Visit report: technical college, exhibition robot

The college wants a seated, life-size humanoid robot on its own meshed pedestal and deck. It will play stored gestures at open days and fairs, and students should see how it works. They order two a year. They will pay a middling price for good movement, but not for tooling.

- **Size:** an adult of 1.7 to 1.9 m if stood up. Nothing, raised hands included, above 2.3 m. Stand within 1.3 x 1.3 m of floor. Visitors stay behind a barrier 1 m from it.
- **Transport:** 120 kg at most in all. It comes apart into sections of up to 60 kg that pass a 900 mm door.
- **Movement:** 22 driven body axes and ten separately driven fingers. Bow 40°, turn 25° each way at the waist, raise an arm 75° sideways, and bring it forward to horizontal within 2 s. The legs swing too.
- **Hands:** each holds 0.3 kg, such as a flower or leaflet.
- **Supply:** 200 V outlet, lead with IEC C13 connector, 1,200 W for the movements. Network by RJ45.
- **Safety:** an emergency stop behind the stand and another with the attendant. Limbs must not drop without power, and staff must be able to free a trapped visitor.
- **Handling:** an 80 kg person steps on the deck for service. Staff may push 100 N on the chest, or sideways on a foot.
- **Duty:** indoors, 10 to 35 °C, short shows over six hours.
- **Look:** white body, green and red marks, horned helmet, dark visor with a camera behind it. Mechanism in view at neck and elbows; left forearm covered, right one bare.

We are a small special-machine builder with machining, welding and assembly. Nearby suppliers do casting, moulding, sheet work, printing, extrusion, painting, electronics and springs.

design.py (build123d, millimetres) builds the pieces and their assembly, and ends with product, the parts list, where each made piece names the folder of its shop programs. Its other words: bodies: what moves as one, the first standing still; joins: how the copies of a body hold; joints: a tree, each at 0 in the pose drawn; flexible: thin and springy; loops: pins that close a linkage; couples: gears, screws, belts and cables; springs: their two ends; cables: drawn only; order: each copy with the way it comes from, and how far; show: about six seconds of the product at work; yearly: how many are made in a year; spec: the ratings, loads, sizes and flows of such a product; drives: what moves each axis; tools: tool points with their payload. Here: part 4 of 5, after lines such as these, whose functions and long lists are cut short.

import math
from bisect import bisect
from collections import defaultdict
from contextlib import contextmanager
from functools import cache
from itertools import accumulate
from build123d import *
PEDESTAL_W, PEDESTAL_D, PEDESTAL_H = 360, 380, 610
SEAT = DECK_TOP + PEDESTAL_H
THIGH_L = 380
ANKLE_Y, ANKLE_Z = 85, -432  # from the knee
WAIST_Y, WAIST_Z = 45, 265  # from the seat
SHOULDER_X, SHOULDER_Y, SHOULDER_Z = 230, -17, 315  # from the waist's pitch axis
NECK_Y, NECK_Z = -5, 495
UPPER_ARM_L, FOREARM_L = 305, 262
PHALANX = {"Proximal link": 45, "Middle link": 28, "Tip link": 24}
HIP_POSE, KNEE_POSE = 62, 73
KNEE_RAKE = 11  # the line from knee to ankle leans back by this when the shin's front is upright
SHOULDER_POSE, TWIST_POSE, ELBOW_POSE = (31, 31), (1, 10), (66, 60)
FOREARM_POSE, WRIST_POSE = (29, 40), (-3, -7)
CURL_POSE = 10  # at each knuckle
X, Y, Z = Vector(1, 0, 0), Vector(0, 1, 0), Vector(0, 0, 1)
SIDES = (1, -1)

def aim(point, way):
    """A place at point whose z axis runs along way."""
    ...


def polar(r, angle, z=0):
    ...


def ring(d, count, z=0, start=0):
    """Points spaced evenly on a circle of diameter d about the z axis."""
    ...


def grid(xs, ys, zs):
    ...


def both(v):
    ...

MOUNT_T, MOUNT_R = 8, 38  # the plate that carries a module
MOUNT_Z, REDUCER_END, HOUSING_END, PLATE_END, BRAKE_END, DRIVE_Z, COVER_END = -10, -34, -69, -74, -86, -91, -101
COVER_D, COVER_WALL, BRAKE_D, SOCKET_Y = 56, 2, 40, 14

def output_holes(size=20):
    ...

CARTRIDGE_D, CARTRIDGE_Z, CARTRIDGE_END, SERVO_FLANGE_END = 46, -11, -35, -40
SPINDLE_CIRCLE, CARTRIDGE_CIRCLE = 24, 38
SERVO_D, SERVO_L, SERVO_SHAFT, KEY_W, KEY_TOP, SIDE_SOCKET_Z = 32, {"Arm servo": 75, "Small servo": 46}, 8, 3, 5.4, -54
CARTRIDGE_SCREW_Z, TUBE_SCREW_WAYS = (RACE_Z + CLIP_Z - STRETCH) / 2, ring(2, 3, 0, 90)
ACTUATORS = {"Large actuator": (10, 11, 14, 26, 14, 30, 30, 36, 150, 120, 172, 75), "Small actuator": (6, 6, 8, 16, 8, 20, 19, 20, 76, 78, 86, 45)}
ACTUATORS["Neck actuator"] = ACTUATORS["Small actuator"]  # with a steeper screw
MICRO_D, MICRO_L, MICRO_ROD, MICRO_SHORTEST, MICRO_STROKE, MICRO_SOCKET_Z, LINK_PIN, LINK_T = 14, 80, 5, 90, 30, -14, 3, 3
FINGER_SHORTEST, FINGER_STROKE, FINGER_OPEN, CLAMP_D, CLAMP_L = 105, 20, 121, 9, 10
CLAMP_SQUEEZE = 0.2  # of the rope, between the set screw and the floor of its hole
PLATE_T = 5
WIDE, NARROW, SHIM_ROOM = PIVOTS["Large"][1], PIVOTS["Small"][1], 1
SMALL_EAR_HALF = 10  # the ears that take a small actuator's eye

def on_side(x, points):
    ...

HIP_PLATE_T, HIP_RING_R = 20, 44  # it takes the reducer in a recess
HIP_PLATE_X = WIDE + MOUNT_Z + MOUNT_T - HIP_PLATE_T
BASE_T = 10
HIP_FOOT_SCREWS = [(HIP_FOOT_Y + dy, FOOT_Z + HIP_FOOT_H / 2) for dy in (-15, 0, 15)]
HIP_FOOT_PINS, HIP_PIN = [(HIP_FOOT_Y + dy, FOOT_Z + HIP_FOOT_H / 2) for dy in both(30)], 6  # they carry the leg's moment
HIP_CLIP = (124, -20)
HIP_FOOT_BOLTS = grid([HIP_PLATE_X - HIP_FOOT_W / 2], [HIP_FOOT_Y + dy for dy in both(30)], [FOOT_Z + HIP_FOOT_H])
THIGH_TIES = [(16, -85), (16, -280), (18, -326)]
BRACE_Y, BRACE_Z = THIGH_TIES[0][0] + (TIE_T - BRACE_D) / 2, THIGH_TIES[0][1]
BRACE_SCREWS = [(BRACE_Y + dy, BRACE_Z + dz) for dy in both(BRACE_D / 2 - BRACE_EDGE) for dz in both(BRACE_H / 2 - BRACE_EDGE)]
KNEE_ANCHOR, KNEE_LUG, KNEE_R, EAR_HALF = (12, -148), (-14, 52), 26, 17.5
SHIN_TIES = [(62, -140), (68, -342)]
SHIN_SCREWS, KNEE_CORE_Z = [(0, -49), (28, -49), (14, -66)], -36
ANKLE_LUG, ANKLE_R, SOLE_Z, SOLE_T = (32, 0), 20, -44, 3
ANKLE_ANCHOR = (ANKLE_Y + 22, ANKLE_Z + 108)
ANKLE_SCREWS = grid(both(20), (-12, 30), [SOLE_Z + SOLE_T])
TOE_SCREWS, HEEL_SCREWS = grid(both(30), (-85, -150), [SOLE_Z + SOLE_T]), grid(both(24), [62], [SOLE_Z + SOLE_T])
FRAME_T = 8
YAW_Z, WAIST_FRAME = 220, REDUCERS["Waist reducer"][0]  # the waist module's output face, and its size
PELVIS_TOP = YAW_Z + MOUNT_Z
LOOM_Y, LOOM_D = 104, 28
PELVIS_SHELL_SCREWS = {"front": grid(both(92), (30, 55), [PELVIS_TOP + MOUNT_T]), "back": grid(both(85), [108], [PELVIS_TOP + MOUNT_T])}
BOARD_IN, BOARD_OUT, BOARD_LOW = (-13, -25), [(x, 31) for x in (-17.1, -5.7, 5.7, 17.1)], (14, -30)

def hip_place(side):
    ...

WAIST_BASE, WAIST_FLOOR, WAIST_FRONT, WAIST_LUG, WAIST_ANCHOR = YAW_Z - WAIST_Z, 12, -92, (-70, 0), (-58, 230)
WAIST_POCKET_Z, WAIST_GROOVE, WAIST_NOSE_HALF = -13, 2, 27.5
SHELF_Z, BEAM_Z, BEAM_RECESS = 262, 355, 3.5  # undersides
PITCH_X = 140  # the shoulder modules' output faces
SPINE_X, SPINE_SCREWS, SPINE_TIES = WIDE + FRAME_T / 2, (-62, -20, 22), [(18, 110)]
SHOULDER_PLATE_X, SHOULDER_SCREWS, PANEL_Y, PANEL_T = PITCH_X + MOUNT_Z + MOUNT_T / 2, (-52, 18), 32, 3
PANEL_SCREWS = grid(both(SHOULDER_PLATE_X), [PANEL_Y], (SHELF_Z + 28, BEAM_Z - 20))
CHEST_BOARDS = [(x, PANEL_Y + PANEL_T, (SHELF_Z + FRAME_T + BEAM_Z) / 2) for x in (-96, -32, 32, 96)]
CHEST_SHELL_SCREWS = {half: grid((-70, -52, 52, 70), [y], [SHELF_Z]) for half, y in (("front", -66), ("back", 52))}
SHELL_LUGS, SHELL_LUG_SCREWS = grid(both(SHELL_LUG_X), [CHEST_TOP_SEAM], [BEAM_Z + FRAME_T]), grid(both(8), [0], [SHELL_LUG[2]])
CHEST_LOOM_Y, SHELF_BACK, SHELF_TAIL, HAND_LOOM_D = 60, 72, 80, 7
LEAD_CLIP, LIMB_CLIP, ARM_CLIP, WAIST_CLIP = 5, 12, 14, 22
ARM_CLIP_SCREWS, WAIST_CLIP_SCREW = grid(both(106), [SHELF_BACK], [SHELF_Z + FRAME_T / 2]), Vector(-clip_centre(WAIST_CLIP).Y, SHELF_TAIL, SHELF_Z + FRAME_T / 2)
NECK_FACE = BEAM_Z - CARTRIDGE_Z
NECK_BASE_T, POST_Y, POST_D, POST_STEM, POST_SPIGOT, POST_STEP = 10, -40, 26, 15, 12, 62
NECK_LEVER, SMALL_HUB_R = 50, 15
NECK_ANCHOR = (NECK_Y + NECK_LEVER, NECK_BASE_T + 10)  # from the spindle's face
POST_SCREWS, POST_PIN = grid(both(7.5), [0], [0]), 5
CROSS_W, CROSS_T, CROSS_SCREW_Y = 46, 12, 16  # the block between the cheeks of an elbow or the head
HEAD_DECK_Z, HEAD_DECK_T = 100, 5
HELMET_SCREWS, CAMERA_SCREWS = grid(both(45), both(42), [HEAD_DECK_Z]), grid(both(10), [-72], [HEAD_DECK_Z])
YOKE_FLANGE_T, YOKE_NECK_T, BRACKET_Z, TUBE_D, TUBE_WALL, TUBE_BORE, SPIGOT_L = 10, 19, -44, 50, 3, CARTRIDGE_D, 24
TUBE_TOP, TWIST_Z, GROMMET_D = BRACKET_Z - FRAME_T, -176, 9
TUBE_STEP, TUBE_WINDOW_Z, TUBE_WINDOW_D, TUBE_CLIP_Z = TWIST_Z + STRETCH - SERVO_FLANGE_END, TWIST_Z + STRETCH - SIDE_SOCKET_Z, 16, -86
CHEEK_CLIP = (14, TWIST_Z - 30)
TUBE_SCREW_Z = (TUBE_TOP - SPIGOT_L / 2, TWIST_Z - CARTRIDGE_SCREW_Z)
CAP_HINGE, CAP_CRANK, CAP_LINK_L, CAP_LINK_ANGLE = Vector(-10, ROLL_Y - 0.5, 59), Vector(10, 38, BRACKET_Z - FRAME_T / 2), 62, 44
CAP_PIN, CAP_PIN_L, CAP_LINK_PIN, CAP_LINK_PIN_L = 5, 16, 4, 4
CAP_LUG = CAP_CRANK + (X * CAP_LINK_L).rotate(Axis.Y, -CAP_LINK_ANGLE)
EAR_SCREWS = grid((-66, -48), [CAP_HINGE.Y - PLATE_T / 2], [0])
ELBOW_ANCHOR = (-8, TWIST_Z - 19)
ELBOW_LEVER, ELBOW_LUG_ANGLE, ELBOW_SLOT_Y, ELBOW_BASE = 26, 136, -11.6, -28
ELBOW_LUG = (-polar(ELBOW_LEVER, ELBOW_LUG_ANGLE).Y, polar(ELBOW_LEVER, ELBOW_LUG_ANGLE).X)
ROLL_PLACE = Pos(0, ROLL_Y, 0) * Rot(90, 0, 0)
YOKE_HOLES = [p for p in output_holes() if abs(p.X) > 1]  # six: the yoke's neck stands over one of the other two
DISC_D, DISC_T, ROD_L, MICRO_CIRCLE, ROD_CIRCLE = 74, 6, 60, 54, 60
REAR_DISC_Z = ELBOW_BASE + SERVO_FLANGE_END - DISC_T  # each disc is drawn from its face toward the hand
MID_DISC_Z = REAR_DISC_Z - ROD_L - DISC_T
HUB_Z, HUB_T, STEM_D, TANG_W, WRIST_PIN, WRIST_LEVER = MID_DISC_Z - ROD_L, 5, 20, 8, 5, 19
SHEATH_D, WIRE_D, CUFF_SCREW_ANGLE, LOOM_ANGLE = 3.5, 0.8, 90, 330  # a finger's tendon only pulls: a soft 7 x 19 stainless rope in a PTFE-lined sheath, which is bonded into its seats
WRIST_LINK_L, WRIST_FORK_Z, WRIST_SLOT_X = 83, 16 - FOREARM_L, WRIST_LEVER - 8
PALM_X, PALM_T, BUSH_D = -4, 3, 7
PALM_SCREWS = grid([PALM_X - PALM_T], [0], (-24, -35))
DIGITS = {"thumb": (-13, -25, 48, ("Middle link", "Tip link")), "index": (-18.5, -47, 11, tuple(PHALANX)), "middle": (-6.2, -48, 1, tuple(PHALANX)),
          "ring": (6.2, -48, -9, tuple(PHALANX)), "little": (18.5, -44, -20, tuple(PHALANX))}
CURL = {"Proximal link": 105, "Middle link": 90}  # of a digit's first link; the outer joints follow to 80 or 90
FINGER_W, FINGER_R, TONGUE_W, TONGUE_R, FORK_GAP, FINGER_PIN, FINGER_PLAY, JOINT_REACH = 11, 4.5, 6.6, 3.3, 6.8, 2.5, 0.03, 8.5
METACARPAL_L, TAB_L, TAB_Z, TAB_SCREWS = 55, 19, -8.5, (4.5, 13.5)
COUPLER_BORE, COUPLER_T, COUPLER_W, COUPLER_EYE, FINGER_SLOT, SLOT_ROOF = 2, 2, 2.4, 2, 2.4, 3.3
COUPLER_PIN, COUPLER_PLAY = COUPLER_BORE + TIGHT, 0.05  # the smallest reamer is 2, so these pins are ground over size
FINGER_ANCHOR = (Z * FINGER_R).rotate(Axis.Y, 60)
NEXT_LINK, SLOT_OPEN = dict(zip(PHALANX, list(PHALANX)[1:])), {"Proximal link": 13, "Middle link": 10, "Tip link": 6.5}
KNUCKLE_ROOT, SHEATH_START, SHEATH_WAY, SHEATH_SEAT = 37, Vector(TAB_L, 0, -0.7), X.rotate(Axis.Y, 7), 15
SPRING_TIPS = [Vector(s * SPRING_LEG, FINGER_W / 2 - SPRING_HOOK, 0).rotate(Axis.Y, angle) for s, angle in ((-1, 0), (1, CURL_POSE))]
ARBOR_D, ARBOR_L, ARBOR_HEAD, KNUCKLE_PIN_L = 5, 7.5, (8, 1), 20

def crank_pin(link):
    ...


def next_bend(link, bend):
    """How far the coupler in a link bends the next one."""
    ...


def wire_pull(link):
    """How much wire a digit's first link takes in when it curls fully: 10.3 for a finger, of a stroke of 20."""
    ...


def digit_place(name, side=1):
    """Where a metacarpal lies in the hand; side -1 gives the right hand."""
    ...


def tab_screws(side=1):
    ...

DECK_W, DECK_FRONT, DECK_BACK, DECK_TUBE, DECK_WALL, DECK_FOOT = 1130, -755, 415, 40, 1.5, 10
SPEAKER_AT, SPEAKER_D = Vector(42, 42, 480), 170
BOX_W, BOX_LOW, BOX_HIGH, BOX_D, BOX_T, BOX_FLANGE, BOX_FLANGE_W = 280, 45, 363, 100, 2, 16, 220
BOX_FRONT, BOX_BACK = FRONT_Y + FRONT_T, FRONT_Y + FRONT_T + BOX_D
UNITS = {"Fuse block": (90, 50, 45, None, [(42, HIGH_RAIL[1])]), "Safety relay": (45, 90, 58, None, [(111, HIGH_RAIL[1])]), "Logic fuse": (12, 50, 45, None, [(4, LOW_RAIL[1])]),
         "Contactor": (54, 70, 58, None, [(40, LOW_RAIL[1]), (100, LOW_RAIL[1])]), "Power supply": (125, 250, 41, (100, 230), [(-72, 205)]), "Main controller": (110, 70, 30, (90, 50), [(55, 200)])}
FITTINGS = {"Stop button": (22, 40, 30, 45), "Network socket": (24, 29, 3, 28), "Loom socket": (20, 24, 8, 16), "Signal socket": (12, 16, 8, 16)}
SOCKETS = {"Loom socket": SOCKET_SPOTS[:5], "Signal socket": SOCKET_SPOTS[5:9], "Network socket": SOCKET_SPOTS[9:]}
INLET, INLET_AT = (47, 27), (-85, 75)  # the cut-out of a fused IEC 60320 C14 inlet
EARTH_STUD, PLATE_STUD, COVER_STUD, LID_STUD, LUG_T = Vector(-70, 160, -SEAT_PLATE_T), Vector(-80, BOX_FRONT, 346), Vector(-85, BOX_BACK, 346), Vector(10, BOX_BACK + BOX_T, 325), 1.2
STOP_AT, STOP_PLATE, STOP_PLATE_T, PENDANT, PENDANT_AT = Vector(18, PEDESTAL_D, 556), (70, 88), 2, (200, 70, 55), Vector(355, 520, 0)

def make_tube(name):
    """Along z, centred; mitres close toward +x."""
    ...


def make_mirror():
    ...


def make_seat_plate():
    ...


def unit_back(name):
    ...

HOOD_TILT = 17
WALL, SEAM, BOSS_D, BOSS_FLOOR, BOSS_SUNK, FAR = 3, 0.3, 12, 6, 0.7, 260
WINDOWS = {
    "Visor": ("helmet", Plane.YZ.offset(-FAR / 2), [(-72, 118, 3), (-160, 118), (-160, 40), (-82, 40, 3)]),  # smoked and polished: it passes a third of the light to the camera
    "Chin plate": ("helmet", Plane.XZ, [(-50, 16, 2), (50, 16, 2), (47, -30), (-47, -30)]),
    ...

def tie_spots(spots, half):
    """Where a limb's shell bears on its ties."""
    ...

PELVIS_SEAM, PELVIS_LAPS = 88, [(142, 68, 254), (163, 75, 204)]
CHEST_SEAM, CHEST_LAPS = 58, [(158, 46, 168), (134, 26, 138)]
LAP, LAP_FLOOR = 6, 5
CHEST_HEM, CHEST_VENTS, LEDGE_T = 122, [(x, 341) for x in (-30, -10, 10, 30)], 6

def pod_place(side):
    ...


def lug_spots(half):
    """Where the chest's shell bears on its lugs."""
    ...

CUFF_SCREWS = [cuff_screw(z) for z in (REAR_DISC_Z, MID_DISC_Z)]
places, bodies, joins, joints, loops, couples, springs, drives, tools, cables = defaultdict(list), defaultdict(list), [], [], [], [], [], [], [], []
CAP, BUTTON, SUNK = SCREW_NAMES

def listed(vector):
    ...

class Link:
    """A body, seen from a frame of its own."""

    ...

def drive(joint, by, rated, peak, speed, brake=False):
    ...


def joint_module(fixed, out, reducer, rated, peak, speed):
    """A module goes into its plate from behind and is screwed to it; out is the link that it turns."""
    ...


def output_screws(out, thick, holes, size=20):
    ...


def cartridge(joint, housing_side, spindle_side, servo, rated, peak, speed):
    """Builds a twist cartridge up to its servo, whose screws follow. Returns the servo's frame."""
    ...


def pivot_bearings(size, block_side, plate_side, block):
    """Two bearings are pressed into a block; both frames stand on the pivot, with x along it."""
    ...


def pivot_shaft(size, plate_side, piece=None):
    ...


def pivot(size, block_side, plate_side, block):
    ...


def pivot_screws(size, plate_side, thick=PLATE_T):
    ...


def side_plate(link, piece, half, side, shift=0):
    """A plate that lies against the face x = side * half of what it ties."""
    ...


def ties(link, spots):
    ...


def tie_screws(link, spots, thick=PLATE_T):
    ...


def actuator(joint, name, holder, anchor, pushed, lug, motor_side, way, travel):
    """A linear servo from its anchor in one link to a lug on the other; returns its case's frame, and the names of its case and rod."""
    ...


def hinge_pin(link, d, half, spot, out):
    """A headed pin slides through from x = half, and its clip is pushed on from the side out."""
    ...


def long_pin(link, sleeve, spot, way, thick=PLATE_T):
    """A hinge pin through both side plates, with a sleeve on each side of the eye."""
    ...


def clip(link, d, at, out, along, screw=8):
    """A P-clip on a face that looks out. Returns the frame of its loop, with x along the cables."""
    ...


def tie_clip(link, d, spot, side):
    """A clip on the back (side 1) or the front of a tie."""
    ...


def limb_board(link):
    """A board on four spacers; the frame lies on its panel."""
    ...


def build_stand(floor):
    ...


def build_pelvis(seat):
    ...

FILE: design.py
def build_leg(seat, side, hand):
    hip = seat.at(hip_place(side))
    thigh = hip.hinge(hand + " hip", Z * 0, -X, HIP_POSE, (60, 95))
    shin = thigh.hinge(hand + " knee", -Z * THIGH_L, X, KNEE_POSE, (10, 90)).at(Rot(-KNEE_RAKE, 0, 0))
    foot = shin.hinge(hand + " ankle", (0, ANKLE_Y, ANKLE_Z), -X, 0, (-20, 20))
    for joint in joints[-2:]:  # the foot is lifted clear of the deck first
        joint["after"] = {thigh.body: 12}
    knee, ankle = thigh.at(Pos(0, 0, -THIGH_L)), shin.at(Pos(0, ANKLE_Y, ANKLE_Z))
    output = Pos(WIDE, 0, 0) * Rot(0, 90, 0)
    with hip.aside(hand + " leg", -Y, 400):
        foot_plate = foot.put("Foot plate")
        ankle_block = foot.put("Ankle block")
        foot.screws(SUNK, 5, 16, ANKLE_SCREWS, Z)
        foot.put("Sole", way=-Z, travel=15, glue=foot_plate)
        pivot("Large", foot, ankle, ankle_block)
        side_plate(shin, "Shin plate", WIDE, 1)
        ties(shin, SHIN_TIES)
        with shin.aside(hand + " knee block", -X, 90):
            knee_block = shin.put("Knee block")
            pivot("Large", shin, knee, knee_block)
        side_plate(shin, "Shin plate", WIDE, -1)
        tie_screws(shin, SHIN_TIES)
        for s in SIDES:
            shin.screws(BUTTON, 5, 16, on_side(s * (WIDE + PLATE_T), SHIN_SCREWS), -X * s)
        pivot_screws("Large", ankle)
        ankle_case, unit = actuator(foot.body, "Small actuator", shin, ANKLE_ANCHOR, foot, ANKLE_LUG, -1, Y, 70)
        long_pin(shin, "Ankle sleeve", ANKLE_ANCHOR, Y)
        hinge_pin(foot, 6, SMALL_EAR_HALF, ANKLE_LUG, Y)
        drive(foot.body, unit, 12, 24, 45, brake=True)  # on a lever of 29 at least
        side_plate(thigh, "Driven thigh plate", WIDE, 1)
        thigh.put("Thigh brace", Pos(0, BRACE_Y, BRACE_Z), -X, 90)
        ties(thigh, THIGH_TIES[1:])
        with hip.aside(hand + " hip", -X, 80):
            hip.put("Hip plate", Pos(HIP_PLATE_X, 0, 0))
            joint_module(hip.at(output), thigh.at(output), "Reducer 160", 28, 64, 30)
        output_screws(thigh.at(output), PLATE_T, output_holes())
        with thigh.aside(hand + " thigh eye", -X, 50):
            eye = side_plate(thigh, "Thigh plate", WIDE, -1)
            thigh.put("Hip bush", aim(-X * WIDE, X), X, 15, press=eye, snap=eye)
        for s in SIDES:
            thigh.screws(BUTTON, 5, 16, on_side(s * (WIDE + PLATE_T), BRACE_SCREWS), -X * s)
        tie_screws(thigh, THIGH_TIES[1:])
        pivot_screws("Large", knee)
        knee_case, unit = actuator(shin.body, "Large actuator", thigh, KNEE_ANCHOR, shin, KNEE_LUG, -1, -Y, 100)
        long_pin(thigh, "Large sleeve", KNEE_ANCHOR, Vector(0, 1, 0.3))
        shin.put("Shoulder screw 10x35", aim((EAR_HALF, *KNEE_LUG), X), X, 52)
        shin.put("Lock nut M8", aim((-EAR_HALF, *KNEE_LUG), -X), -X, 15)
        drive(shin.body, unit, 25, 45, 45, brake=True)  # on a lever of 20 at least
        clips = [clip(hip, LIMB_CLIP, (HIP_PLATE_X, *HIP_CLIP), -X, -Y), tie_clip(thigh, LIMB_CLIP, THIGH_TIES[0], 1), tie_clip(thigh, LEAD_CLIP, THIGH_TIES[1], 1), tie_clip(shin, LEAD_CLIP, SHIN_TIES[1], -1)]
        dress_leg(hand, thigh, shin, foot)
        hip_foot = hip.put("Hip foot", way=-X)
        for y, z in HIP_FOOT_PINS:
            hip.pin(HIP_PIN, 28, (HIP_PLATE_X + HIP_PLATE_T - 14, y, z), X, hip_foot)
        hip.screws(CAP, 6, 20, on_side(HIP_PLATE_X + MOUNT_T, HIP_FOOT_SCREWS), -X)
    hip.screws(CAP, 8, 35, HIP_FOOT_BOLTS, -Z)
    return dict(hip=hip, module=hip.at(output), thigh=thigh, shin=shin, knee_case=knee_case, ankle_case=ankle_case, clips=clips)


def build_trunk(turntable):
    chest = turntable.hinge("waist pitch", Z * 0, X, 0, (-5, 45))
    with turntable.aside("waist block", Z, 30):
        pivot_bearings("Large", turntable, chest, turntable.put("Waist block"))
    output_screws(turntable.at(Pos(0, 0, WAIST_BASE)), WAIST_FLOOR, output_holes(WAIST_FRAME), WAIST_FRAME)  # a key passes the shaft to every one
    pivot_shaft("Large", chest, "Waist pivot shaft")
    side_plate(chest, "Spine plate", WIDE, 1, FRAME_T / 2)
    ties(chest, SPINE_TIES)
    side_plate(chest, "Spine plate", WIDE, -1, FRAME_T / 2)
    tie_screws(chest, SPINE_TIES, FRAME_T)
    pivot_screws("Large", chest, FRAME_T)
    case, unit = actuator(chest.body, "Large actuator", chest, WAIST_ANCHOR, turntable, WAIST_LUG, 1, Z, 300)
    long_pin(chest, "Large sleeve", WAIST_ANCHOR, Z, FRAME_T)
    hinge_pin(turntable, 10, WAIST_NOSE_HALF, WAIST_LUG, -Y)
    drive(chest.body, unit, 70, 120, 30, brake=True)  # on a lever of 47 at least
    chest.put("Chest shelf")
    chest.screws(CAP, 4, 20, grid(both(SPINE_X), SPINE_SCREWS, [SHELF_Z + FRAME_T]), -Z)
    yokes, modules = [], []
    for side, hand, pose in zip(SIDES, HANDS, SHOULDER_POSE):
        yoke = chest.hinge(hand + " shoulder pitch", (side * SHOULDER_X, SHOULDER_Y, SHOULDER_Z), -X, pose, (0, 95))
        module = chest.at(Pos(side * PITCH_X, SHOULDER_Y, SHOULDER_Z) * Rot(0, side * 90, 0))
        with chest.aside(hand + " shoulder plate"):
            chest.put("Shoulder plate", Pos(side * SHOULDER_PLATE_X, SHOULDER_Y, 0) * Rot(0, 0, 90 - side * 90) * Pos(0, -SHOULDER_Y, 0))
            joint_module(module, yoke.at(Pos(side * (PITCH_X - SHOULDER_X), 0, 0) * Rot(0, side * 90, 0)), "Reducer 100", 28, 57, 60)
        yokes.append(yoke), modules.append(module)
    chest.screws(CAP, 4, 16, grid(both(SHOULDER_PLATE_X), SHOULDER_SCREWS, [SHELF_Z]), Z)
    neck, housing = chest.hinge("neck yaw", Z * NECK_FACE, Z, 0, (-45, 45)), chest.at(Pos(0, 0, NECK_FACE))
    with chest.aside("shoulder beam"):
        cartridge(neck.body, housing, neck, "Small servo", 2, 3.4, 90)
        housing.screws(CAP, 3, 12, ring(CARTRIDGE_CIRCLE, 3, SERVO_FLANGE_END, 30), Z)
        chest.put("Shoulder beam")
        chest.screws(CAP, 3, 12, ring(CARTRIDGE_CIRCLE, 3, BEAM_Z + FRAME_T - 3.5, 30), -Z)
    chest.screws(CAP, 4, 16, grid(both(SHOULDER_PLATE_X), SHOULDER_SCREWS, [BEAM_Z + FRAME_T]), -Z)
    for p in SHELL_LUGS:
        chest.put("Shell lug", Pos(p), travel=20)
        chest.screws(CAP, 4, 25, [p + q for q in SHELL_LUG_SCREWS], -Z)
    chest.put("Board panel", way=Y)
    chest.screws(BUTTON, 3, 8, [p + Y * PANEL_T for p in PANEL_SCREWS], -Y)
    boards = [limb_board(chest.at(Location(Plane(at, x_dir=-X, z_dir=Y)))) for at in CHEST_BOARDS]
    clips = [clip(chest, ARM_CLIP, p, Y, -Z * side) for side, p in zip(SIDES, ARM_CLIP_SCREWS)] + [clip(chest, WAIST_CLIP, WAIST_CLIP_SCREW, Y, Z)]
    return dict(chest=chest, neck=neck, yokes=yokes, modules=modules, boards=boards, waist_case=case, neck_servo=housing, clips=clips)


def build_head(neck):
    head = neck.hinge("neck pitch", (0, NECK_Y, NECK_Z - NECK_FACE), X, 0, (-25, 25))
    hub = neck.at(Pos(0, NECK_Y, NECK_Z - NECK_FACE))
    with neck.aside("neck"):
        neck.put("Neck base")
        neck.put("Neck post", Pos(0, POST_Y, NECK_BASE_T))
        neck.screws(SUNK, 4, 20, [p + Y * POST_Y for p in POST_SCREWS], Z)
    neck.screws(CAP, 4, 14, ring(SPINDLE_CIRCLE, 4, NECK_BASE_T - 4), -Z)
    block = hub.put("Neck head")
    hub.pin(POST_PIN, 40, (0, POST_Y - NECK_Y, 9 - SMALL_HUB_R), X, block)
    pivot("Small", hub, head, block)
    top = head.at(Pos(0, 0, HEAD_DECK_Z) * Rot(180, 0, 0))
    for s in SIDES:
        side_plate(head, "Head cheek", NARROW, s)
    with head.aside("head deck"):
        top.put("Cross block")
        head.put("Head deck")
        top.screws(CAP, 4, 14, ring(SPINDLE_CIRCLE, 4, CROSS_T - 4), -Z)
        head.put("Camera", way=-Z)
        head.screws(CAP, 3, 10, [p + Z * HEAD_DECK_T for p in CAMERA_SCREWS], -Z)
    cheek_screws(top)
    pivot_screws("Small", head)
    case, unit = actuator(head.body, "Neck actuator", neck, NECK_ANCHOR, head, (NECK_LEVER, 0), 1, Y, 70)
    long_pin(head, "Small sleeve", (NECK_LEVER, 0), Y)
    hinge_pin(neck, 6, SMALL_EAR_HALF, NECK_ANCHOR, Y)
    drive(head.body, unit, 13, 26, 60, brake=True)  # on a lever of 44 at least
    return head, case


def cheek_screws(block):
    for s in SIDES:
        block.screws(BUTTON, 4, 12, grid([s * (NARROW + PLATE_T)], both(CROSS_SCREW_Y), [CROSS_T / 2]), -X * s)


def build_digit(palm, hand, name, side, actuator_unit, rod):
    """The wire bends the first link, the couplers bend the others with it, and a spring opens them; pushed shut, the finger only slackens its wire. It is built from the tip back."""
    pieces = DIGITS[name][3]
    full, chain, forks = CURL[pieces[0]], [palm.at(digit_place(name, side))], []
    reach, bend = METACARPAL_L, CURL_POSE
    for piece in pieces:
        forks.append(chain[-1].at(Pos(reach, 0, 0)))
        chain.append(forks[-1].hinge(f"{hand} {name} {piece.split()[0].lower()}", X * 0, Y, bend, (0, full) if piece == pieces[0] else None))
        if piece == pieces[0]:
            joints[-1]["holds_by"] = actuator_unit  # its lead screw locks itself
        if piece in NEXT_LINK:
            reach, bend = PHALANX[piece], next_bend(piece, bend)
    with palm.aside(f"{hand} {name}", X, 30):
        copy = chain[-1].put(pieces[-1])
        for k in reversed(range(len(pieces))):
            link, crank = chain[k + 1], crank_pin(pieces[k])
            if k:
                coupler = forks[k - 1].hinge(chain[k].body + " coupler", FINGER_ANCHOR, Y).toward(link.point(crank))
                coupler.put(pieces[k - 1].replace("link", "coupler"), Pos(0, 0, -COUPLER_T / 2), -X, 12)
                loops.append({"between": [coupler.body, link.body], "at": listed(link.point(crank)), "axis": listed(link.way(Y))})
            else:
                link.put("Wire eye", aim(crank - Y * COUPLER_T / 2, Y), -Z, 10)  # its swaged shank is not drawn
            link.pin(COUPLER_PIN, 6, crank, Y, copy)
            copy = chain[k].put(pieces[k - 1] if k else "Metacarpal", travel=20)
            pin = forks[k].pin(FINGER_PIN, 12, X * 0, Y, copy) if k else forks[k].pin(FINGER_PIN, KNUCKLE_PIN_L, Y * (KNUCKLE_PIN_L / 2 - 6), Y, copy)
            if pieces[k] in NEXT_LINK:
                forks[k].pin(COUPLER_PIN, 12, FINGER_ANCHOR, Y, copy)
        spring = forks[0].put("Finger spring", way=Y, travel=12)
        forks[0].put("Spring arbor", aim(Y * FINGER_W / 2, Y), Y, 12, press=pin)
    springs.append({"copy": spring, **{end: [link.body, listed(forks[0].point(tip))] for end, link, tip in zip(("from", "to"), chain, SPRING_TIPS)}})
    couples.append({"follows": rod.body, "drive": chain[1].body, "ratio": round(wire_pull(pieces[0]) / full, 4), "cable": True})
    drive(chain[1].body, actuator_unit, 0.25, 0.36, 150)  # on a lever of 3.6 at least, with 70% left after the sheath; the spring takes 0.05 of it at most
    return chain


def build_forearm(elbow, side, hand, k):
    forearm = elbow.hinge(hand + " forearm twist", Z * 0, -Z * side, FOREARM_POSE[k], (-90, 90)).at(Rot(0, 0, 90 - side * 90))
    palm = forearm.hinge(hand + " wrist", -Z * FOREARM_L, Y, WRIST_POSE[k], (-45, 45))
    housing, spindle = forearm.at(Pos(0, 0, ELBOW_BASE)), elbow.at(Pos(0, 0, ELBOW_BASE))
    cartridge(forearm.body, housing, spindle, "Small servo", 2, 3.4, 120)
    disc = forearm.put("Rear disc", Pos(0, 0, REAR_DISC_Z), -Z)
    forearm.put("Disc grommet", Pos(polar(ROD_CIRCLE / 2, LOOM_ANGLE, REAR_DISC_Z)), -Z, 12, snap=disc)
    forearm.screws(CAP, 3, 20, ring(CARTRIDGE_CIRCLE, 3, REAR_DISC_Z, 30), Z)
    lever = Vector(WRIST_LEVER, 0, 0).rotate(Axis.Y, WRIST_POSE[k]) - Z * FOREARM_L
    spots, rods, units = ring(MICRO_CIRCLE, 6, REAR_DISC_Z), {}, {}
    for k, (name, spot) in enumerate(zip(["wrist", *list(DIGITS)[::-side]], spots)):
        if name == "wrist":
            kind, shortest, stroke, z = "Micro", MICRO_SHORTEST, MICRO_STROKE, lever.Z + math.sqrt(WRIST_LINK_L ** 2 - (spot.X - lever.X) ** 2)
        else:
            kind, shortest, stroke, z = "Finger", FINGER_SHORTEST, FINGER_STROKE, REAR_DISC_Z - FINGER_OPEN + CURL_POSE * wire_pull(DIGITS[name][3][0]) / CURL[DIGITS[name][3][0]]
        top, turn = REAR_DISC_Z - shortest - z, Rot(0, 0, 60 * k)
        rods[name] = forearm.slide(f"{hand} {name} rod", (spot.X, spot.Y, z), Z, (top - stroke, top)).at(turn)
        units[name] = [forearm.copy(kind + " actuator case", Pos(spot) * turn), rods[name].copy(kind + " actuator rod")]
        forearm.step(units[name], -Z, 60)
        if name != "wrist":
            rods[name].put("Set screw M3x3", aim((WIRE_D / 2 - CLAMP_SQUEEZE + 3, 0, CLAMP_L / 2), X), X, 8)
    forearm.screws(CAP, 3, 10, [p + Z * DISC_T for p in spots], -Z)
    for z, spacer, piece, place in ((REAR_DISC_Z, "Rear spacer", "Middle disc", Pos(0, 0, MID_DISC_Z)), (MID_DISC_Z, "Forearm spacer", "Wrist hub", Pos())):
        forearm.step([forearm.copy(spacer, aim(p, -Z)) for p in ring(ROD_CIRCLE, 3, z, 30)], -Z, 20)
        hub = forearm.put(piece, place, -Z, 90)
    forearm.screws(BUTTON, 4, 12, ring(ROD_CIRCLE, 3, HUB_Z - HUB_T, 30), Z)
    strut = rods["wrist"].hinge(hand + " wrist link", Z * 0, Y).toward(forearm.point(lever))
    loops.append({"between": [strut.body, palm.body], "at": listed(forearm.point(lever)), "axis": listed(forearm.way(Y))})
    with forearm.aside(hand + " hand", -Z, 110):
        tang = palm.put("Wrist tang")
        palm.put("Wrist bush", aim(-Y * TANG_W / 2, Y), Y, 12, press=tang)
        strut.put("Wrist link", Pos(0, 0, -LINK_T / 2), -X, 20)
        palm.pin(LINK_PIN, 8, X * WRIST_LEVER, Y, tang)
        palm.put("Palm", Pos(PALM_X - PALM_T / 2, 0, 0) * Rot(0, 0, 90 - side * 90), -X, 20)
        palm.screws(BUTTON, 3, 10, PALM_SCREWS, X)
        digits = {name: build_digit(palm, hand, name, side, units[name], rods[name]) for name in DIGITS}
        palm.screws(CAP, 2.5, 8, tab_screws(side), X)
    forearm.pin(WRIST_PIN, 18, -Z * FOREARM_L, Y, hub)
    rods["wrist"].pin(LINK_PIN, 8, Z * 0, -Y, units["wrist"][1])
    drive(palm.body, units["wrist"], 1, 1.7, 115)  # on a lever of 11.2 at least; unpowered it holds hand and payload, which ask 36 N, and a harder push runs it back
    tools.append({"on": tang, "at": listed(palm.point((-25, 0, -85))), "payload_kg": 0.3})
    return dict(forearm=forearm, palm=palm, digits=digits, rods=rods, forearm_servo=housing), spindle


def build_arm(yoke, side, hand, k):
    arm = yoke.hinge(hand + " shoulder roll", Z * 0, -Y * side, 0, (-5, 85))
    channel = arm.hinge(hand + " arm twist", Z * 0, -Z * side, TWIST_POSE[k], (-5, 90))
    elbow = channel.hinge(hand + " elbow", -Z * UPPER_ARM_L, -X, ELBOW_POSE[k], (0, 110))
    hanging = Pos(0, 0, TWIST_Z) * Rot(0, 180, 0)
    hub, housing, top = channel.at(Pos(0, 0, -UPPER_ARM_L)), arm.at(hanging), channel.at(hanging)
    yoke.put("Shoulder yoke", Rot(0, 90 - side * 90, 0), X * side, 30)
    output_screws(yoke.at(Pos(side * (PITCH_X - SHOULDER_X), 0, 0) * Rot(0, side * 90, 0)), YOKE_FLANGE_T, YOKE_HOLES)
    joint_module(yoke.at(ROLL_PLACE), arm.at(ROLL_PLACE), "Reducer 100", 28, 57, 60)
    with arm.aside(hand + " arm", -Y, 120):
        side_plate(channel, "Elbow cheek", NARROW, 1)
        with channel.aside(hand + " forearm", -X, 80):
            parts, spindle = build_forearm(elbow, side, hand, k)
            with elbow.aside(hand + " elbow block", Z, 30):
                pivot_bearings("Small", elbow, hub, elbow.put("Elbow block"))
            spindle.screws(CAP, 4, 20, ring(SPINDLE_CIRCLE, 2, -ELBOW_BASE - 15), -Z)
            pivot_shaft("Small", hub)
        side_plate(channel, "Elbow cheek", NARROW, -1)
        pivot_screws("Small", hub)
        case, unit = actuator(elbow.body, "Small actuator", channel, ELBOW_ANCHOR, elbow, ELBOW_LUG, 1, Z, 150)
        long_pin(channel, "Small sleeve", ELBOW_ANCHOR, -Y)
        hinge_pin(elbow, 6, SMALL_EAR_HALF, ELBOW_LUG, -Y)
        drive(elbow.body, unit, 5.5, 11, 90, brake=True)  # on a lever of 12.3 at least
        with arm.aside(hand + " upper arm", Z, 40):
            servo = cartridge(channel.body, housing, top, "Arm servo", 6, 10, 90)
            servo.screws(CAP, 3, 12, ring(CARTRIDGE_CIRCLE, 3, SERVO_FLANGE_END, 30), Z)
            arm.put("Arm bracket", travel=30, glue=arm.put("Arm tube", travel=130))  # with retaining compound
            for p in TUBE_SCREW_WAYS:
                arm.screws(BUTTON, 4, 8, [p * TUBE_D / 2 + Z * z for z in TUBE_SCREW_Z], -p)
            top.put("Cross block")
            top.screws(CAP, 4, 16, ring(SPINDLE_CIRCLE, 4, CROSS_T - 4), -Z)
        cheek_screws(top)
        clips = [clip(arm, LEAD_CLIP, (0, TUBE_D / 2, TUBE_CLIP_Z), Y, -Z * side, 6), clip(channel, LIMB_CLIP, (side * (NARROW + PLATE_T), *CHEEK_CLIP), X * side, -Z * side, 6)]
    output_screws(arm.at(ROLL_PLACE), FRAME_T, output_holes())
    dress_arm(yoke, arm, parts["forearm"], side, hand)
    return dict(parts, yoke=yoke, arm=arm, channel=channel, elbow=elbow, elbow_case=case, arm_servo=servo, clips=clips)


def lenses(link, shell, *names, pairs=()):
    """Lenses go in from outside, and are glued onto their ledges."""
    for name in names:
        link.put(name, way=-Y if name == "Visor" else WINDOWS[name][1].z_dir, travel=70 if name == "Visor" else 20, glue=shell)
    for name in pairs:
        x, y, z = WINDOWS[name][1].z_dir
        for side, hand in zip(SIDES, HANDS):
            link.put(f"{hand.title()} {name.lower()}", way=Vector(side * x, y, z), travel=30, glue=shell)


def inserts(link, shell, d, points, way):
    """Knurled inserts, put in along way."""
    copies = [link.copy(f"Insert M{d}", aim(p, -way)) for p in points]
    link.step(copies, -way, 10)
    joins.extend([copy, shell, "press"] for copy in copies)


def clamshell(link, name, spots, *singles, pairs):
    with link.aside(f"{link.body} shell", -Y, 200):
        front = link.put(name + " front")
        lenses(link, front, *singles, pairs=pairs)
        inserts(link, front, 4, tie_spots(spots, "front"), -Y)
    link.put(name + " back", way=Y, travel=200)
    link.screws(CAP, 4, 25, [p + Y * BOSS_FLOOR for p in tie_spots(spots, "back")], -Y, 110)


def dress_leg(hand, thigh, shin, foot):
    for piece, spots, way in (("Toe shell", TOE_SCREWS, -1), ("Heel shell", HEEL_SCREWS, 1)):
        with foot.aside(f"{hand} {piece.lower()}", Vector(0, way, 0.3), 120):
            shell = foot.put(piece)
            lenses(foot, shell, *["Toe lens"] * (way < 0))
            inserts(foot, shell, 4, [p + Z * PLATE_T for p in spots], Z)
        foot.screws(SUNK, 4, 12, spots, Z)
    clamshell(thigh, "Thigh shell", THIGH_TIES, pairs=["Hip lens"])
    clamshell(shin, "Shin shell", SHIN_TIES, "Shin lens", pairs=["Knee lens"])


def lap_inserts(link, shell, spots):
    for s in SIDES:
        inserts(link, shell, 3, [(s * x, y, z) for x, y, z in spots], -X * s)

def lap_screws(link, spots):
    for s in SIDES:
        link.screws(BUTTON, 3, 10, [(s * (x + LAP_FLOOR), y, z) for x, y, z in spots], -X * s)


def dress_pelvis(seat):
    for half, way in (("back", Y), ("front", -Y)):
        with seat.aside("pelvis shell " + half, way, 240 if half == "front" else 90):
            shell = seat.put("Pelvis shell " + half)
            inserts(seat, shell, 4, [p - Z * MOUNT_T for p in PELVIS_SHELL_SCREWS[half]], -Z)
            if half == "front":
                lenses(seat, shell, "Belt lens", pairs=["Flank lens"])
            else:
                lap_inserts(seat, shell, PELVIS_LAPS)
        seat.screws(CAP, 4, 16, PELVIS_SHELL_SCREWS[half], -Z)
    lap_screws(seat, PELVIS_LAPS)


def dress_arm(yoke, arm, forearm, side, hand):
    hinge, crank, lug, *screws = [Vector(side * p.X, p.Y, p.Z) for p in (CAP_HINGE, CAP_CRANK, CAP_LUG, *EAR_SCREWS)]
    yoke.put("Cap ear", Pos(0, CAP_HINGE.Y, 0) * Rot(0, 0, 90 - side * 90) * Pos(0, -CAP_HINGE.Y, 0), -Y, 30)
    yoke.screws(BUTTON, 4, 12, screws, Y)
    strut = arm.hinge(hand + " cap link", crank, Y)
    strut.put("Cap link", Location(Plane(-Y * LINK_T / 2, x_dir=lug - crank, z_dir=Y)), X * side, 20)
    link_screw = f"Shoulder screw {CAP_LINK_PIN}x{CAP_LINK_PIN_L}"
    arm.put(link_screw, aim(crank + Y * CAP_LINK_PIN_L / 2, Y), Y, 15)
    hood = yoke.hinge(hand + " cap", hinge, Y).at(Pos(-hinge))
    loops.append({"between": [strut.body, hood.body], "at": listed(hood.point(lug)), "axis": listed(hood.way(Y))})
    with hood.aside(hand + " cap", Vector(side, 0, 0.5), 120):
        cap = hood.put(hand.title() + " shoulder cap", Rot(HOOD_TILT, 0, 0))
        hood.put(hand.title() + " cap lens", Rot(HOOD_TILT, 0, 0), X * side, 20, glue=cap)
        inserts(hood, cap, 3, [lug - Y * CAP_LINK_PIN_L / 2], -Y)
    yoke.put(f"Shoulder screw {CAP_PIN}x{CAP_PIN_L}", aim(hinge + Y * (PLATE_T / 2 + CAP_PIN_L), Y), Y, 110)
    hood.put(link_screw, aim(lug + Y * CAP_LINK_PIN_L / 2, Y), Y, 46)
    if side > 0:  # only the left forearm is covered
        with forearm.aside("forearm cover", X, 100):
            cover = forearm.put("Forearm cover")
            forearm.put("Scoop lens", way=X, travel=20, glue=cover)
            for turn, way in ((0, -Y), (180, Y)):
                forearm.put("Cuff lens", Rot(0, 0, turn), way, 10, glue=cover)
        forearm.screws(BUTTON, 3, 12, [p + Y * BOSS_FLOOR for p in CUFF_SCREWS], -Y)


def dress_body(chest, head):
    for half, way in (("back", Y), ("front", -Y)):
        with chest.aside("chest shell " + half, way, 200):
            shell = chest.put("Chest shell " + half)
            if half == "front":
                lenses(chest, shell, "Heart lens", "Bar lens", pairs=["Collar lens", "Breast lens"])
                for s in SIDES:
                    chest.at(pod_place(s)).put("Pod grille", travel=15, glue=shell)
                inserts(chest, shell, 4, lug_spots(half), -Y)
            else:
                lap_inserts(chest, shell, CHEST_LAPS)
        chest.screws(CAP, 4, 12, [p - Z * LEDGE_T for p in CHEST_SHELL_SCREWS[half]], Z, 160)
    chest.screws(CAP, 4, 25, [p + Y * BOSS_FLOOR for p in lug_spots("back")], -Y, 70)
    lap_screws(chest, CHEST_LAPS)
    with head.aside("helmet", Z, 200):
        helmet = head.put("Helmet")
        lenses(head, helmet, "Visor", "Chin plate", "Brow lens", pairs=["Cheek lens"])
        inserts(head, helmet, 4, [p + Z * HEAD_DECK_T for p in HELMET_SCREWS], Z)
    head.screws(CAP, 4, 12, HELMET_SCREWS, Z)


BLACK, PALE, EARTH = "black rubber", "#cfc58c plastic", "#9db52a plastic"
# Signal leads; a drive's lead, 2 x 0.75 mm2, the CAN pair and the brake's release; a limb's loom, the same with 2 x 2.5 mm2; a single core of 10 mm2
SIGNAL_D, LEAD_D, LOOM_CABLE_D, CORE_D = 4, 5, 9, 7


def via(link, *points, side=1):
    """Points of a cable's way, mirrored for the right side. Three more numbers give its direction there."""
    flip = lambda x, y, z: Vector(side * x, y, z)
    return [(link.body, link.point(flip(*p[:3])), link.way(flip(*p[3:])) if len(p) > 3 else None) for p in map(tuple, points)]


def cable(d, finish, *runs):
    stops, through = [stop for run in runs for stop in run], []
    for k, (body, p, way) in enumerate(stops):
        chords = [(b[1] - a[1]).normalized() for a, b in zip(stops[max(k - 1, 0):], stops[max(k, 1):k + 2])]
        through.append([body, listed(p), listed((way or sum(chords, Vector())).normalized())])
    cables.append({"d": d, "finish": finish, "through": through})


def plug(board, socket, way=1):
    """A cable leaves a board's socket (way 1) or enters it (-1)."""
    return via(board, (*socket, 2, 0, 0, way), (*socket, 12, 0, 0, way))[::way]


def held(loop, across=(0, 0), way=1):
    """A cable's way through a clip, beside its middle."""
    return via(loop, *[(way * x, *across, way, 0, 0) for x in (-6, 6)])


def angled_plug(link, socket, way, reach):
    """A plug that lies flat on a motor's end, and is entered along way."""
    return via(link, *[(*(socket - way * back), *way) for back in (reach, 5)])


def actuator_plug(case, name, way):
    motor, offset, _, _, end = ACTUATORS[name][5:10]
    return angled_plug(case, Vector(0, offset, -end - LEAD_D / 2), way, motor / 2 - 1)


def servo_plug(housing, way, d=LEAD_D):
    return angled_plug(housing, Z * (SERVO_FLANGE_END - SERVO_L["Small servo"] - d / 2), way, 10)


def module_plug(module):
    return via(module, (0, SOCKET_Y, COVER_END, 0, 0, 1))


def wire_stand(seat):
    """Returns the start of each limb's loom and of the camera's lead, up to the seat."""
    stand, floor = seat.at(Pos(0, 0, -PEDESTAL_H)), seat.at(Pos(0, 0, -SEAT))

    def terminal(name, dx, end, way, k=0):
        """On the top (end 1) or the bottom of a unit; the wire leaves it (way 1) or enters."""
        _, h, d, _, middles = UNITS[name]
        return via(stand, *[(middles[k][0] + dx, unit_back(name) + d - 6, middles[k][1] + end * (h / 2 - back), 0, 0, end * way) for back in (10, 0)])[::way]

    def socket(name, k, outside):
        """A wire's end behind a socket, or a plugged lead's start in front of it."""
        (x, z), (_, _, above, below) = SOCKETS[name][k], FITTINGS[name]
        return via(stand, (x, BOX_BACK + (above if outside else -below), z, 0, 1, 0))

    def tail(name, k):
        """A socket's wires come from under the hatch, over the power supply."""
        (x, z), level = SOCKETS[name][k], BOX_BACK - FITTINGS[name][3] - (22 if name == "Loom socket" else 14)
        return (via(stand, (-34, level, z + 16, -1, 0, 0), (x + 42, level, z + 14)) if x < INLET_AT[0] else via(stand, (x + 24, level, z, -1, 0, 0))) + socket(name, k, False)

    def inlet(dz):
        return via(stand, (INLET_AT[0] - INLET[0] / 2, BOX_BACK - 22, INLET_AT[1] + dz, -1, 0, 0))

    def lug(link, stud, out, way):
        return via(link, (*(stud + out * 1.5 - way * 4.8), *(way - out * 0.5)))

    supply, relay, brain, fuses, logic, contactor, signal = "Power supply", "Safety relay", "Main controller", "Fuse block", "Logic fuse", "Contactor", "Signal socket"
    for dx, dz in ((-48, -8), (-40, 0)):  # the mains cores bow on their way up the side
        cable(3, BLACK, inlet(dz), via(stand, (-128 + dz / 2, 74, 100 + dz), (-128 + dz / 2, 94, 160), (-128 + dz / 2, 54, 220), (-128 + dz / 2, 92, 290), (dx - 78, 60, 344)), terminal(supply, dx, 1, -1))
    cable(3, EARTH, inlet(8), via(stand, (-122, 70, 104), (-124, 54, 170), (-124, 52, 260), (-96, 52, 326), (-56, 40, 346)), lug(stand, PLATE_STUD, Y, -X))
    cable(3, EARTH, terminal(supply, -28, 1, 1), via(stand, (-100, 30, 344)), lug(stand, PLATE_STUD, Y, X))
    cable(3, EARTH, inlet(8), via(stand, (-122, 94, 104), (-124, 100, 200), (-124, 100, 330)), lug(stand, COVER_STUD - Y * BOX_T, -Y, X))
    cable(3, EARTH, via(stand, (*(COVER_STUD + Vector(4.8, -BOX_T - 1.5, 0)), 1, -0.5, 0), (-30, 96, 346), (50, 92, 344), (104, 92, 322), (90, 92, 288), (44, 94, 316)), lug(stand, LID_STUD - Y * BOX_T, -Y, -X))
    cable(3, EARTH, via(stand, (*(COVER_STUD + Vector(0, 1.5, 4.8)), 0, 0.5, 1), (-112, 122, 400), (-116, 160, 560)), lug(seat, EARTH_STUD, -Z, X))
    cable(CORE_D, BLACK, terminal(supply, 46, -1, 1), via(stand, (0, 52, 53)), terminal(contactor, -12, -1, -1))
    cable(CORE_D, BLACK, terminal(contactor, 0, 1, 1), via(stand, (64, 62, 171)), terminal(contactor, -12, 1, -1, 1))
    cable(CORE_D, BLACK, terminal(contactor, 12, -1, 1, 1), via(stand, (91, 70, 55), (70, 76, 78), (68, 76, 170), (66, 56, 240)), terminal(fuses, 24, -1, -1))
    cable(CORE_D, BLACK, terminal(supply, 26, -1, 1), via(stand, (-36, 57, 58), (-26, 72, 74), (-22, 75, 110, 0, 0, 1), (-14, 74, 200), (2, 54, 246)), terminal(fuses, -38, -1, -1))
    cable(LEAD_D, BLACK, terminal(supply, 57, -1, 1), via(stand, (-6, 36, 66)), terminal(logic, 0, -1, -1))
    cable(SIGNAL_D, BLACK, terminal(logic, -3, 1, 1), terminal(brain, -50, -1, -1))
    cable(SIGNAL_D, BLACK, terminal(logic, 3, 1, 1), via(stand, (20, 44, 166), (80, 44, 205)), terminal(relay, -17, -1, -1))
    for k, dx in enumerate((-8, 0)):
        cable(3, BLACK, terminal(relay, dx, -1, 1), via(stand, (108 + 4 * k, 48, 222), (84 + 28 * k, 48, 180)), terminal(contactor, 20 - 8 * k, 1, -1, k))
    cable(SIGNAL_D, BLACK, terminal(relay, 14, -1, 1), via(stand, (120, 72, 205), (70, 88, 140), (0, 88, 122)), tail(signal, 3))
    cable(3, BLACK, terminal(logic, 0, 1, 1), via(stand, (-4, 60, 152), (-18, 64, 134)), tail(signal, 3))  # the release's feed
    cable(SIGNAL_D, BLACK, terminal(fuses, -22, -1, 1), via(stand, (16, 64, 232), (0, 86, 170), (-12, 86, 132)), tail(signal, 3))  # and its five cores from the selector
    cable(SIGNAL_D, BLACK, terminal(relay, -14, -1, 1), via(stand, (86, 84, 228), (20, 90, 240)), tail(signal, 0))
    for k, dx in ((1, -46), (2, -38)):
        cable(SIGNAL_D, BLACK, terminal(brain, dx, 1, 1), via(stand, (dx + 50, 46, 244), (dx + 32, 56, 212)), tail(signal, k))
    cable(SIGNAL_D, BLACK, terminal(brain, -30, -1, 1), via(stand, (23, 44, 152, -0.3, 1, 0), (4, 62, 148)), tail("Network socket", 0))
    cable(SIGNAL_D, BLACK, terminal(brain, -10, 1, 1), terminal(fuses, 3, -1, -1))
    stop = STOP_AT + Y * (STOP_PLATE_T - FITTINGS["Stop button"][3])
    cable(LEAD_D, BLACK, socket(signal, 0, True), via(stand, (-116, 190, 262), (-108, 222, 420), (-76, 236, 540), (-20, 268, 560), (*stop, 0, 1, 0)))
    cable(3, BLACK, socket(signal, 1, True), via(stand, (-40, 180, 214), (10, 204, 400), (*(SPEAKER_AT + Y * 110), 0, -1, 0)))
    cable(6, BLACK, socket(signal, 3, True), via(stand, (-48, 160, 92), (0, 206, 18), (60, 270, 4), (110, DECK_BACK - 4, 4, 0, 1, 0)),  # the rest of its 5 m lies coiled, and is not drawn
          via(floor, (111, DECK_BACK + 20, 346), (112, DECK_BACK + 30, 300), (130, DECK_BACK + 45, 60), (190, PENDANT_AT.Y - 6, 16), (PENDANT_AT.X - PENDANT[0] / 2, PENDANT_AT.Y, 25, 1, 0, 0)))
    starts = []
    for k, (x, z) in enumerate(SOCKETS["Loom socket"]):  # five cores each, laced, arch from the fuse block's top under the hatch
        dx, out = 17 * k - 38, BOX_BACK + 44 + 16 * (k // 2)
        arch = via(stand, (30 + dx, 62 + 5 * k, 336 + k if k else 328)) + (via(stand, (6 * k - 22, 70 + 4 * k, (z + 336) / 2)) if k > 1 else [])
        cable(CORE_D, BLACK, terminal(fuses, dx, 1, 1), arch, tail("Loom socket", k))
        starts.append(socket("Loom socket", k, True) + via(stand, (x - 4 * (k // 2) - 6, out, z + 42 + 10 * (k // 2), 0, 0, 1)))
    ways = [(4, -10), (-8, -10), (12, 4), (-12, 4), (0, 8), (-22, 6)]
    return [start + via(stand, (-82 + x, LOOM_Y + 38 + 1.2 * y, 450 - x)) + via(seat, (-66 + x, LOOM_Y + 6 + y, -84 - x), (x, LOOM_Y + y, -6, 0.3, 0, 1), (x + 2, LOOM_Y + y, BASE_T + 2, 0, 0, 1))
            for start, (x, y) in zip(starts + [socket(signal, 2, True) + via(stand, (-126, 176, 226), (-126, 180, 370))], ways)]


def wire_leg(seat, board, leg, side):
    """Both leads that cross the hip lie in an S between the thigh's plates: 235 from clip to clip, of which the raised leg needs 205.
    The ankle's lies in a loop in the calf: 485, of which the straight knee needs 463."""
    hip, thigh, shin = leg["hip"], leg["thigh"], leg["shin"]
    at_hip, in_thigh, over_knee, in_shin = leg["clips"]
    leads = []
    for k, p in enumerate(ring(6, 3)):
        socket = BOARD_OUT[k if side > 0 else 3 - k]
        y = board.point((*socket, 0)).Y
        leads.append(plug(board, socket) + via(seat, (10, y + 3 + k, 110), (22, 85 - 5.5 * k, 122), (44, 77 - 5.5 * k, 125, 1, 0, 0), (96, 88 - 6 * k, 120), side=side)
                     + via(hip, (2 - side * 26 + p.Y, 152 + 2 * p.X, 30 + p.X), (-p.Y, 158 + 2 * p.X, 2 + p.X)) + held(at_hip, (p.X, p.Y)) + via(hip, (2 - p.Y, 80, p.X - 7, 0, -1, 0)))
    cable(LEAD_D, BLACK, leads[0], via(hip, (-12, 56, 0), (-36, 53, 0), (-58, 45, 0)), angled_plug(leg["module"], Vector(0, SOCKET_Y, COVER_END - LEAD_D / 2), -Y, 14))
    bows = [via(hip, (-3 + d, 56, -13 - d), (-23 + d, 44, -29 - d)) + via(thigh, (-10 + d, 65 + d, -12), (20 + d, 57 + d, -38), (6 + d, 36 + d / 2, -60)) + held(in_thigh, (d, 0)) for d in both(2.6)]
    cable(LEAD_D, BLACK, leads[1], bows[0], via(thigh, (-20, 31, -128), (-25, 28, -160), (-26, 0, -196), (-26, -26, -226)), via(leg["knee_case"], (27, 30, -110)), actuator_plug(leg["knee_case"], "Large actuator", -X))
    cable(LEAD_D, BLACK, leads[2], bows[1], via(thigh, (0, 32, -180)), held(over_knee), via(thigh, (0, 33, -328)),
          via(shin, (0, 52, -52), (0, 120, -96), (0, 138, -162), (0, 62, -216), (0, 24, -256), (-1, 46, -306)), held(in_shin, way=-1), via(shin, (0, 52, -385)), actuator_plug(leg["ankle_case"], "Small actuator", -Y))


def wire_hand(arm, side):
    """A sheath passes the wrist on its axis; the wire in it runs from the actuator's clamp to the eye on the first link's crank pin."""
    forearm, palm = arm["forearm"], arm["palm"]
    for k, name in enumerate(list(DIGITS)[::-side], 1):
        bone, first, *_ = arm["digits"][name]
        start, across = polar(MICRO_CIRCLE / 2, 60 * k), side * {"thumb": -22, "index": -18, "middle": -14, "ring": 14, "little": 18}[name]
        bow = polar(22, math.degrees(math.atan2(start.Y + across, start.X)))
        sheath = (via(forearm, (start.X, start.Y, HUB_Z - HUB_T + 3, 0, 0, -1), (bow.X, bow.Y, HUB_Z - 36), (0, across, -FOREARM_L))
                  + (via(palm, (4.5, (across + side * DIGITS[name][0]) / 2, -30)) if name != "thumb" else [])
                  + via(bone, *[(*(SHEATH_START + SHEATH_WAY * depth), *SHEATH_WAY) for depth in (0, SHEATH_SEAT - 0.3)]))
        cable(SHEATH_D, BLACK, sheath)
        cable(WIRE_D, "steel", via(arm["rods"][name], (0, 0, CLAMP_L, 0, 0, -1)), sheath, via(first, crank_pin(DIGITS[name][3][0]) - X * COUPLER_EYE))
    z, r = REAR_DISC_Z + MICRO_SOCKET_Z, MICRO_CIRCLE / 2 + MICRO_D / 2 + SIGNAL_D / 2
    socket = lambda angle, past: via(forearm, (*(polar(r, angle, z) + polar(past, angle + 90)), *polar(1, angle + 90)))
    cable(SIGNAL_D, BLACK, via(forearm, (*polar(6, 210, z - 29.5), *polar(1, 210)), polar(29, 210, z - 20)), socket(240, -3))
    cable(SIGNAL_D, BLACK, via(forearm, (*polar(6, 190, z - 29.5), *polar(1, 200)), polar(29, 204, z - 20)), via(forearm, (*(polar(r, 180, z) + polar(3, 270)), *polar(1, 90))))
    for angle in (240, 300, 60, 120):  # a chain for each rail
        cable(SIGNAL_D, BLACK, socket(angle, 3), via(forearm, polar(r + 1, angle + 30, z)), socket(angle + 60, -3))


def wire_arm(chest, board, module, on_shelf, arm, side):
    """Below the shelf's clip the four leads hang in a loop inside the chest, which pays out through the arm's hole.
    The hand's loom has 445 from there to the cheek's clip, and needs 400 at the worst of the shoulder's and the twist's ranges; round the elbow it has 210, and needs 190."""
    yoke, upper, channel, forearm = arm["yoke"], arm["arm"], arm["channel"], arm["forearm"]
    on_tube, on_cheek = arm["clips"]
    inner, *outer = [plug(board, socket) for socket in BOARD_OUT[::-side]]
    cable(LEAD_D, BLACK, inner, via(chest, (62, 72, 348), (36, PANEL_Y + 14, BEAM_Z - 3.2, 0, -1, 0), (34, PANEL_Y, BEAM_Z - 5), (32, 16, 340), (29, 3, 326), side=side), module_plug(module))

    def loop(dx, dy, depth):
        return held(on_shelf, (dx, dy), side) + via(chest, (92 - dx, 80 + dy, 228), (116, 72 + dy, depth - dx), (150 + dx, 72 + dy, depth + 14 - dx), (172 + dx, 70 + dy, 250), side=side)

    roll, twist, elbow = [lead + via(chest, (90 + 8 * k, 84, 322), side=side) for k, lead in enumerate(outer)]
    cable(LEAD_D, BLACK, roll, loop(4.2, 0, 196), via(chest, (180, 62, 296), side=side), angled_plug(yoke.at(ROLL_PLACE), Vector(0, SOCKET_Y, COVER_END - LEAD_D / 2), X * side, 24))
    cable(LEAD_D, PALE, twist, loop(0.8, 4.2, 196), via(chest, (196, 60, 276), side=side), via(upper, (-14, 52, -58), side=side), held(on_tube, way=side),
          via(upper, (-5, 32, TUBE_WINDOW_Z + 6), (0, SERVO_D / 2 + 5, TUBE_WINDOW_Z, 0, -1, 0), side=side))
    down = lambda dx, dy: via(chest, (198, 68 + dy, 266 - dx, 1, 0, 0), side=side) + via(upper, (2 + dx, 62 + dy, -76), (24 + dx, 40 + dy, -150), side=side)
    cable(LEAD_D, PALE, elbow, loop(0.8, -4.2, 178), down(-3, 4), held(on_cheek, (3.4, 0), side), via(channel, (28, 40, -240), (4, 42, -268), side=side), actuator_plug(arm["elbow_case"], "Small actuator", -Y))
    hole = polar(ROD_CIRCLE / 2, LOOM_ANGLE)
    cable(HAND_LOOM_D, PALE, plug(board, BOARD_LOW), via(board, (BOARD_LOW[0] - 6, BOARD_LOW[1] + 3, 26)), loop(-3.3, 0, 178), down(2, -1), held(on_cheek, (-2.4, 0), side),
          via(channel, (42, 36, -260), (50, 34, -312), side=side), via(arm["elbow"], (52, 22, -14), (44, 2, -34), side=side),
          via(forearm, (hole.X, hole.Y, REAR_DISC_Z + DISC_T + 2, 0, 0, -1), (hole.X, hole.Y, REAR_DISC_Z - 24, 0, 0, -1)), servo_plug(arm["forearm_servo"], -hole.normalized(), HAND_LOOM_D))
    wire_hand(arm, side)


def wire(seat, turntable, leg_boards, in_pelvis, legs, trunk, arms, head, nod_case):
    right_leg, left_leg, left_arm, right_arm, spine, camera = wire_stand(seat)
    chest, neck = trunk["chest"], trunk["neck"]
    right_board, head_board, trunk_board, left_board = trunk["boards"]
    for side, loom, board, leg in zip(SIDES, (left_leg, right_leg), leg_boards, legs):
        cable(LOOM_CABLE_D, BLACK, loom, plug(board, BOARD_IN, -1))
        wire_leg(seat, board, leg, side)
    cable(LEAD_D, BLACK, plug(leg_boards[0], BOARD_OUT[3]), via(seat, (6, 59, 106)), module_plug(seat.at(Pos(0, WAIST_Y, YAW_Z))))

    def up_the_back(r, angle):
        """One cable of the waist's bundle. It bows to the right inside the chest: 470 from clip to clip, of which the deepest turned bow needs 425."""
        x, y, _ = polar(r, angle)
        return (via(seat, (x - 10, LOOM_Y + 6 + y, 75)) + held(in_pelvis, (-y, x)) + via(seat, (x, LOOM_Y + y, PELVIS_TOP + 4, 0, 0, 1)) + via(turntable, (x, 68 + y, 10), (x, 74 + y, 62))
                + via(chest, (x - 12, 54 + y, 122), (x - 58, 54 + y, 152), (x - 82, 58 + y, 186), (x - 56, 78 + y, 218), (x - 14, 92 + y, 234)) + held(trunk["clips"][2], (x, y)))

    cable(LOOM_CABLE_D, BLACK, right_arm, up_the_back(5.4, 210), via(chest, (-24, 96, 304), (-68, 88, 302)), plug(right_board, BOARD_IN, -1))
    cable(LOOM_CABLE_D, BLACK, spine, up_the_back(5.4, 330), via(chest, (26, 86, 298)), plug(trunk_board, BOARD_IN, -1))
    cable(LOOM_CABLE_D, BLACK, left_arm, up_the_back(5.4, 90), via(chest, (32, 102, 304), (90, 92, 298)), plug(left_board, BOARD_IN, -1))
    cable(SIGNAL_D, PALE, camera, up_the_back(8.6, 270), via(chest, (2, 78, 330), (14, 64, 372)), via(neck, (36, 30, 32), (25, -6, 54), (18, 14, 82)),
          via(head, (14, 26, 8), (10, 0, 52), (0, CAMERA_SCREWS[0].Y + 15, HEAD_DECK_Z - 20, 0, -1, 0)))
    for k, side in enumerate(SIDES):
        wire_arm(chest, (left_board, right_board)[k], trunk["modules"][k], trunk["clips"][k], arms[k], side)
    cable(LEAD_D, BLACK, plug(trunk_board, BOARD_OUT[0]), via(chest, (28, 72, 318), (2, CHEST_LOOM_Y + 2, 290), (0, CHEST_LOOM_Y, SHELF_Z + 4, 0, 0, -1), (6, 30, 200), (0, 8, 134)),
          actuator_plug(trunk["waist_case"], "Large actuator", -Y))
    cable(LEAD_D, BLACK, plug(trunk_board, BOARD_OUT[3]), via(chest, (0, 74, 316)), plug(head_board, BOARD_IN, -1))
    cable(LEAD_D, PALE, plug(head_board, BOARD_OUT[0]), via(chest, (-16, 70, 356), (-18, 60, 376)), via(neck, (-40, 30, 30), (-26, -6, 56), (-27, 22, 88)), actuator_plug(nod_case, "Small actuator", X))
    cable(LEAD_D, BLACK, plug(head_board, BOARD_LOW), via(chest, (-46, 78, 322), (-42, PANEL_Y + 16, BEAM_Z - 3.2, 0, -1, 0), (-38, PANEL_Y, BEAM_Z - 5), (-32, 18, 327), (-33, 3, 290)),
          servo_plug(trunk["neck_servo"], X))


HANDS = ("left", "right")


def build():
    seat = build_stand(Link("stand", Pos()))
    turntable, leg_boards, in_pelvis = build_pelvis(seat)
    legs = [build_leg(seat, side, hand) for side, hand in zip(SIDES, HANDS)]
    dress_pelvis(seat)
    trunk = build_trunk(turntable)
    arms = [build_arm(trunk["yokes"][k], SIDES[k], HANDS[k], k) for k in range(2)]
    head, nod_case = build_head(trunk["neck"])
    dress_body(trunk["chest"], head)
    wire(seat, turntable, leg_boards, in_pelvis, legs, trunk, arms, head, nod_case)


def made(name, material, finish="aluminium"):
    return {"folder": name.lower().replace(" ", "_"), "material": material, "finish": finish}


def shell(name):
    return dict(made(name, "PA12", WHITE), inside="#1c1c1c paint")


ALU, STRONG_ALU, SHAFT, STEEL = "aluminium 6061-T6", "aluminium 7075-T6", "steel C45", "mild steel S235"
DARK, GREY, BRONZE, SILVER = "#4b463f anodised aluminium", "#77746c anodised aluminium", "#7a6a48 anodised aluminium", "#a3a09a paint"
WHITE, GREEN, RED, SMOKED = "#f2f2ec paint", "#459e2a plastic", "#c8201a plastic", "#120e0c plastic"


def grip(hand, angle):
    return {f"{hand} {name} {links[0].split()[0].lower()}": angle * (0.5 if name == "thumb" else 1) for name, (*_, links) in DIGITS.items()}


def gesture(hand, **moves):
    return {f"{hand} {joint.replace('_', ' ')}": angle for joint, angle in moves.items()}


SHOW = [
    {"move": {"waist yaw": -20, "neck yaw": -30, "neck pitch": -10,
              **gesture("right", shoulder_pitch=50, shoulder_roll=25, elbow=35, forearm_twist=45, arm_twist=-10, hip=15, knee=-35, ankle=15)}, "seconds": 1.1},
    {"move": gesture("right", arm_twist=25, wrist=25) | grip("right", 55), "seconds": 0.6},
    {"move": gesture("right", arm_twist=-10, wrist=-25) | grip("right", 0), "seconds": 0.6},
    {"move": {"waist yaw": 15, "neck yaw": 35, "neck pitch": 0, **gesture("right", shoulder_pitch=10, shoulder_roll=10, elbow=25, forearm_twist=0, arm_twist=0, wrist=0, hip=0, knee=0, ankle=0),
              **gesture("left", shoulder_pitch=25, shoulder_roll=45, arm_twist=15, elbow=-35, forearm_twist=-100, wrist=-20, hip=15, knee=-35, ankle=15)}, "seconds": 1.3},
    {"move": {"waist yaw": 0, "waist pitch": 26, "neck yaw": 0, "neck pitch": 15, **grip("left", 55),
              **gesture("left", shoulder_pitch=10, shoulder_roll=10, arm_twist=0, elbow=25, forearm_twist=0, wrist=0, hip=0, knee=0, ankle=0)}, "seconds": 1.1},
    {"move": {"waist pitch": 0, "neck pitch": 0, **gesture("left", shoulder_pitch=0, shoulder_roll=0, elbow=0), **grip("left", 0),
              **gesture("right", shoulder_pitch=0, shoulder_roll=0, elbow=0)}, "seconds": 0.9},
]

if __name__ == "__main__":
    build()
    assembly = Compound(children=[
        *[at * make_tube("Deck end rail") for at in places["Deck end rail"]],  # Deck end rail
        *[at * make_tube("Deck side rail") for at in places["Deck side rail"]],  # Deck side rail
        *[at * make_tube("Deck leg") for at in places["Deck leg"]],  # Deck leg
        *[at * make_tube("Deck bearer") for at in places["Deck bearer"]],  # Deck bearer
        *[at * make_mirror() for at in places["Mirror"]],  # Mirror
        *[at * make_tube("Pedestal end rail") for at in places["Pedestal end rail"]],  # Pedestal end rail
        *[at * make_tube("Pedestal side rail") for at in places["Pedestal side rail"]],  # Pedestal side rail
        *[at * make_tube("Pedestal cross rail") for at in places["Pedestal cross rail"]],  # Pedestal cross rail
        *[at * make_seat_plate() for at in places["Seat plate"]],  # Seat plate
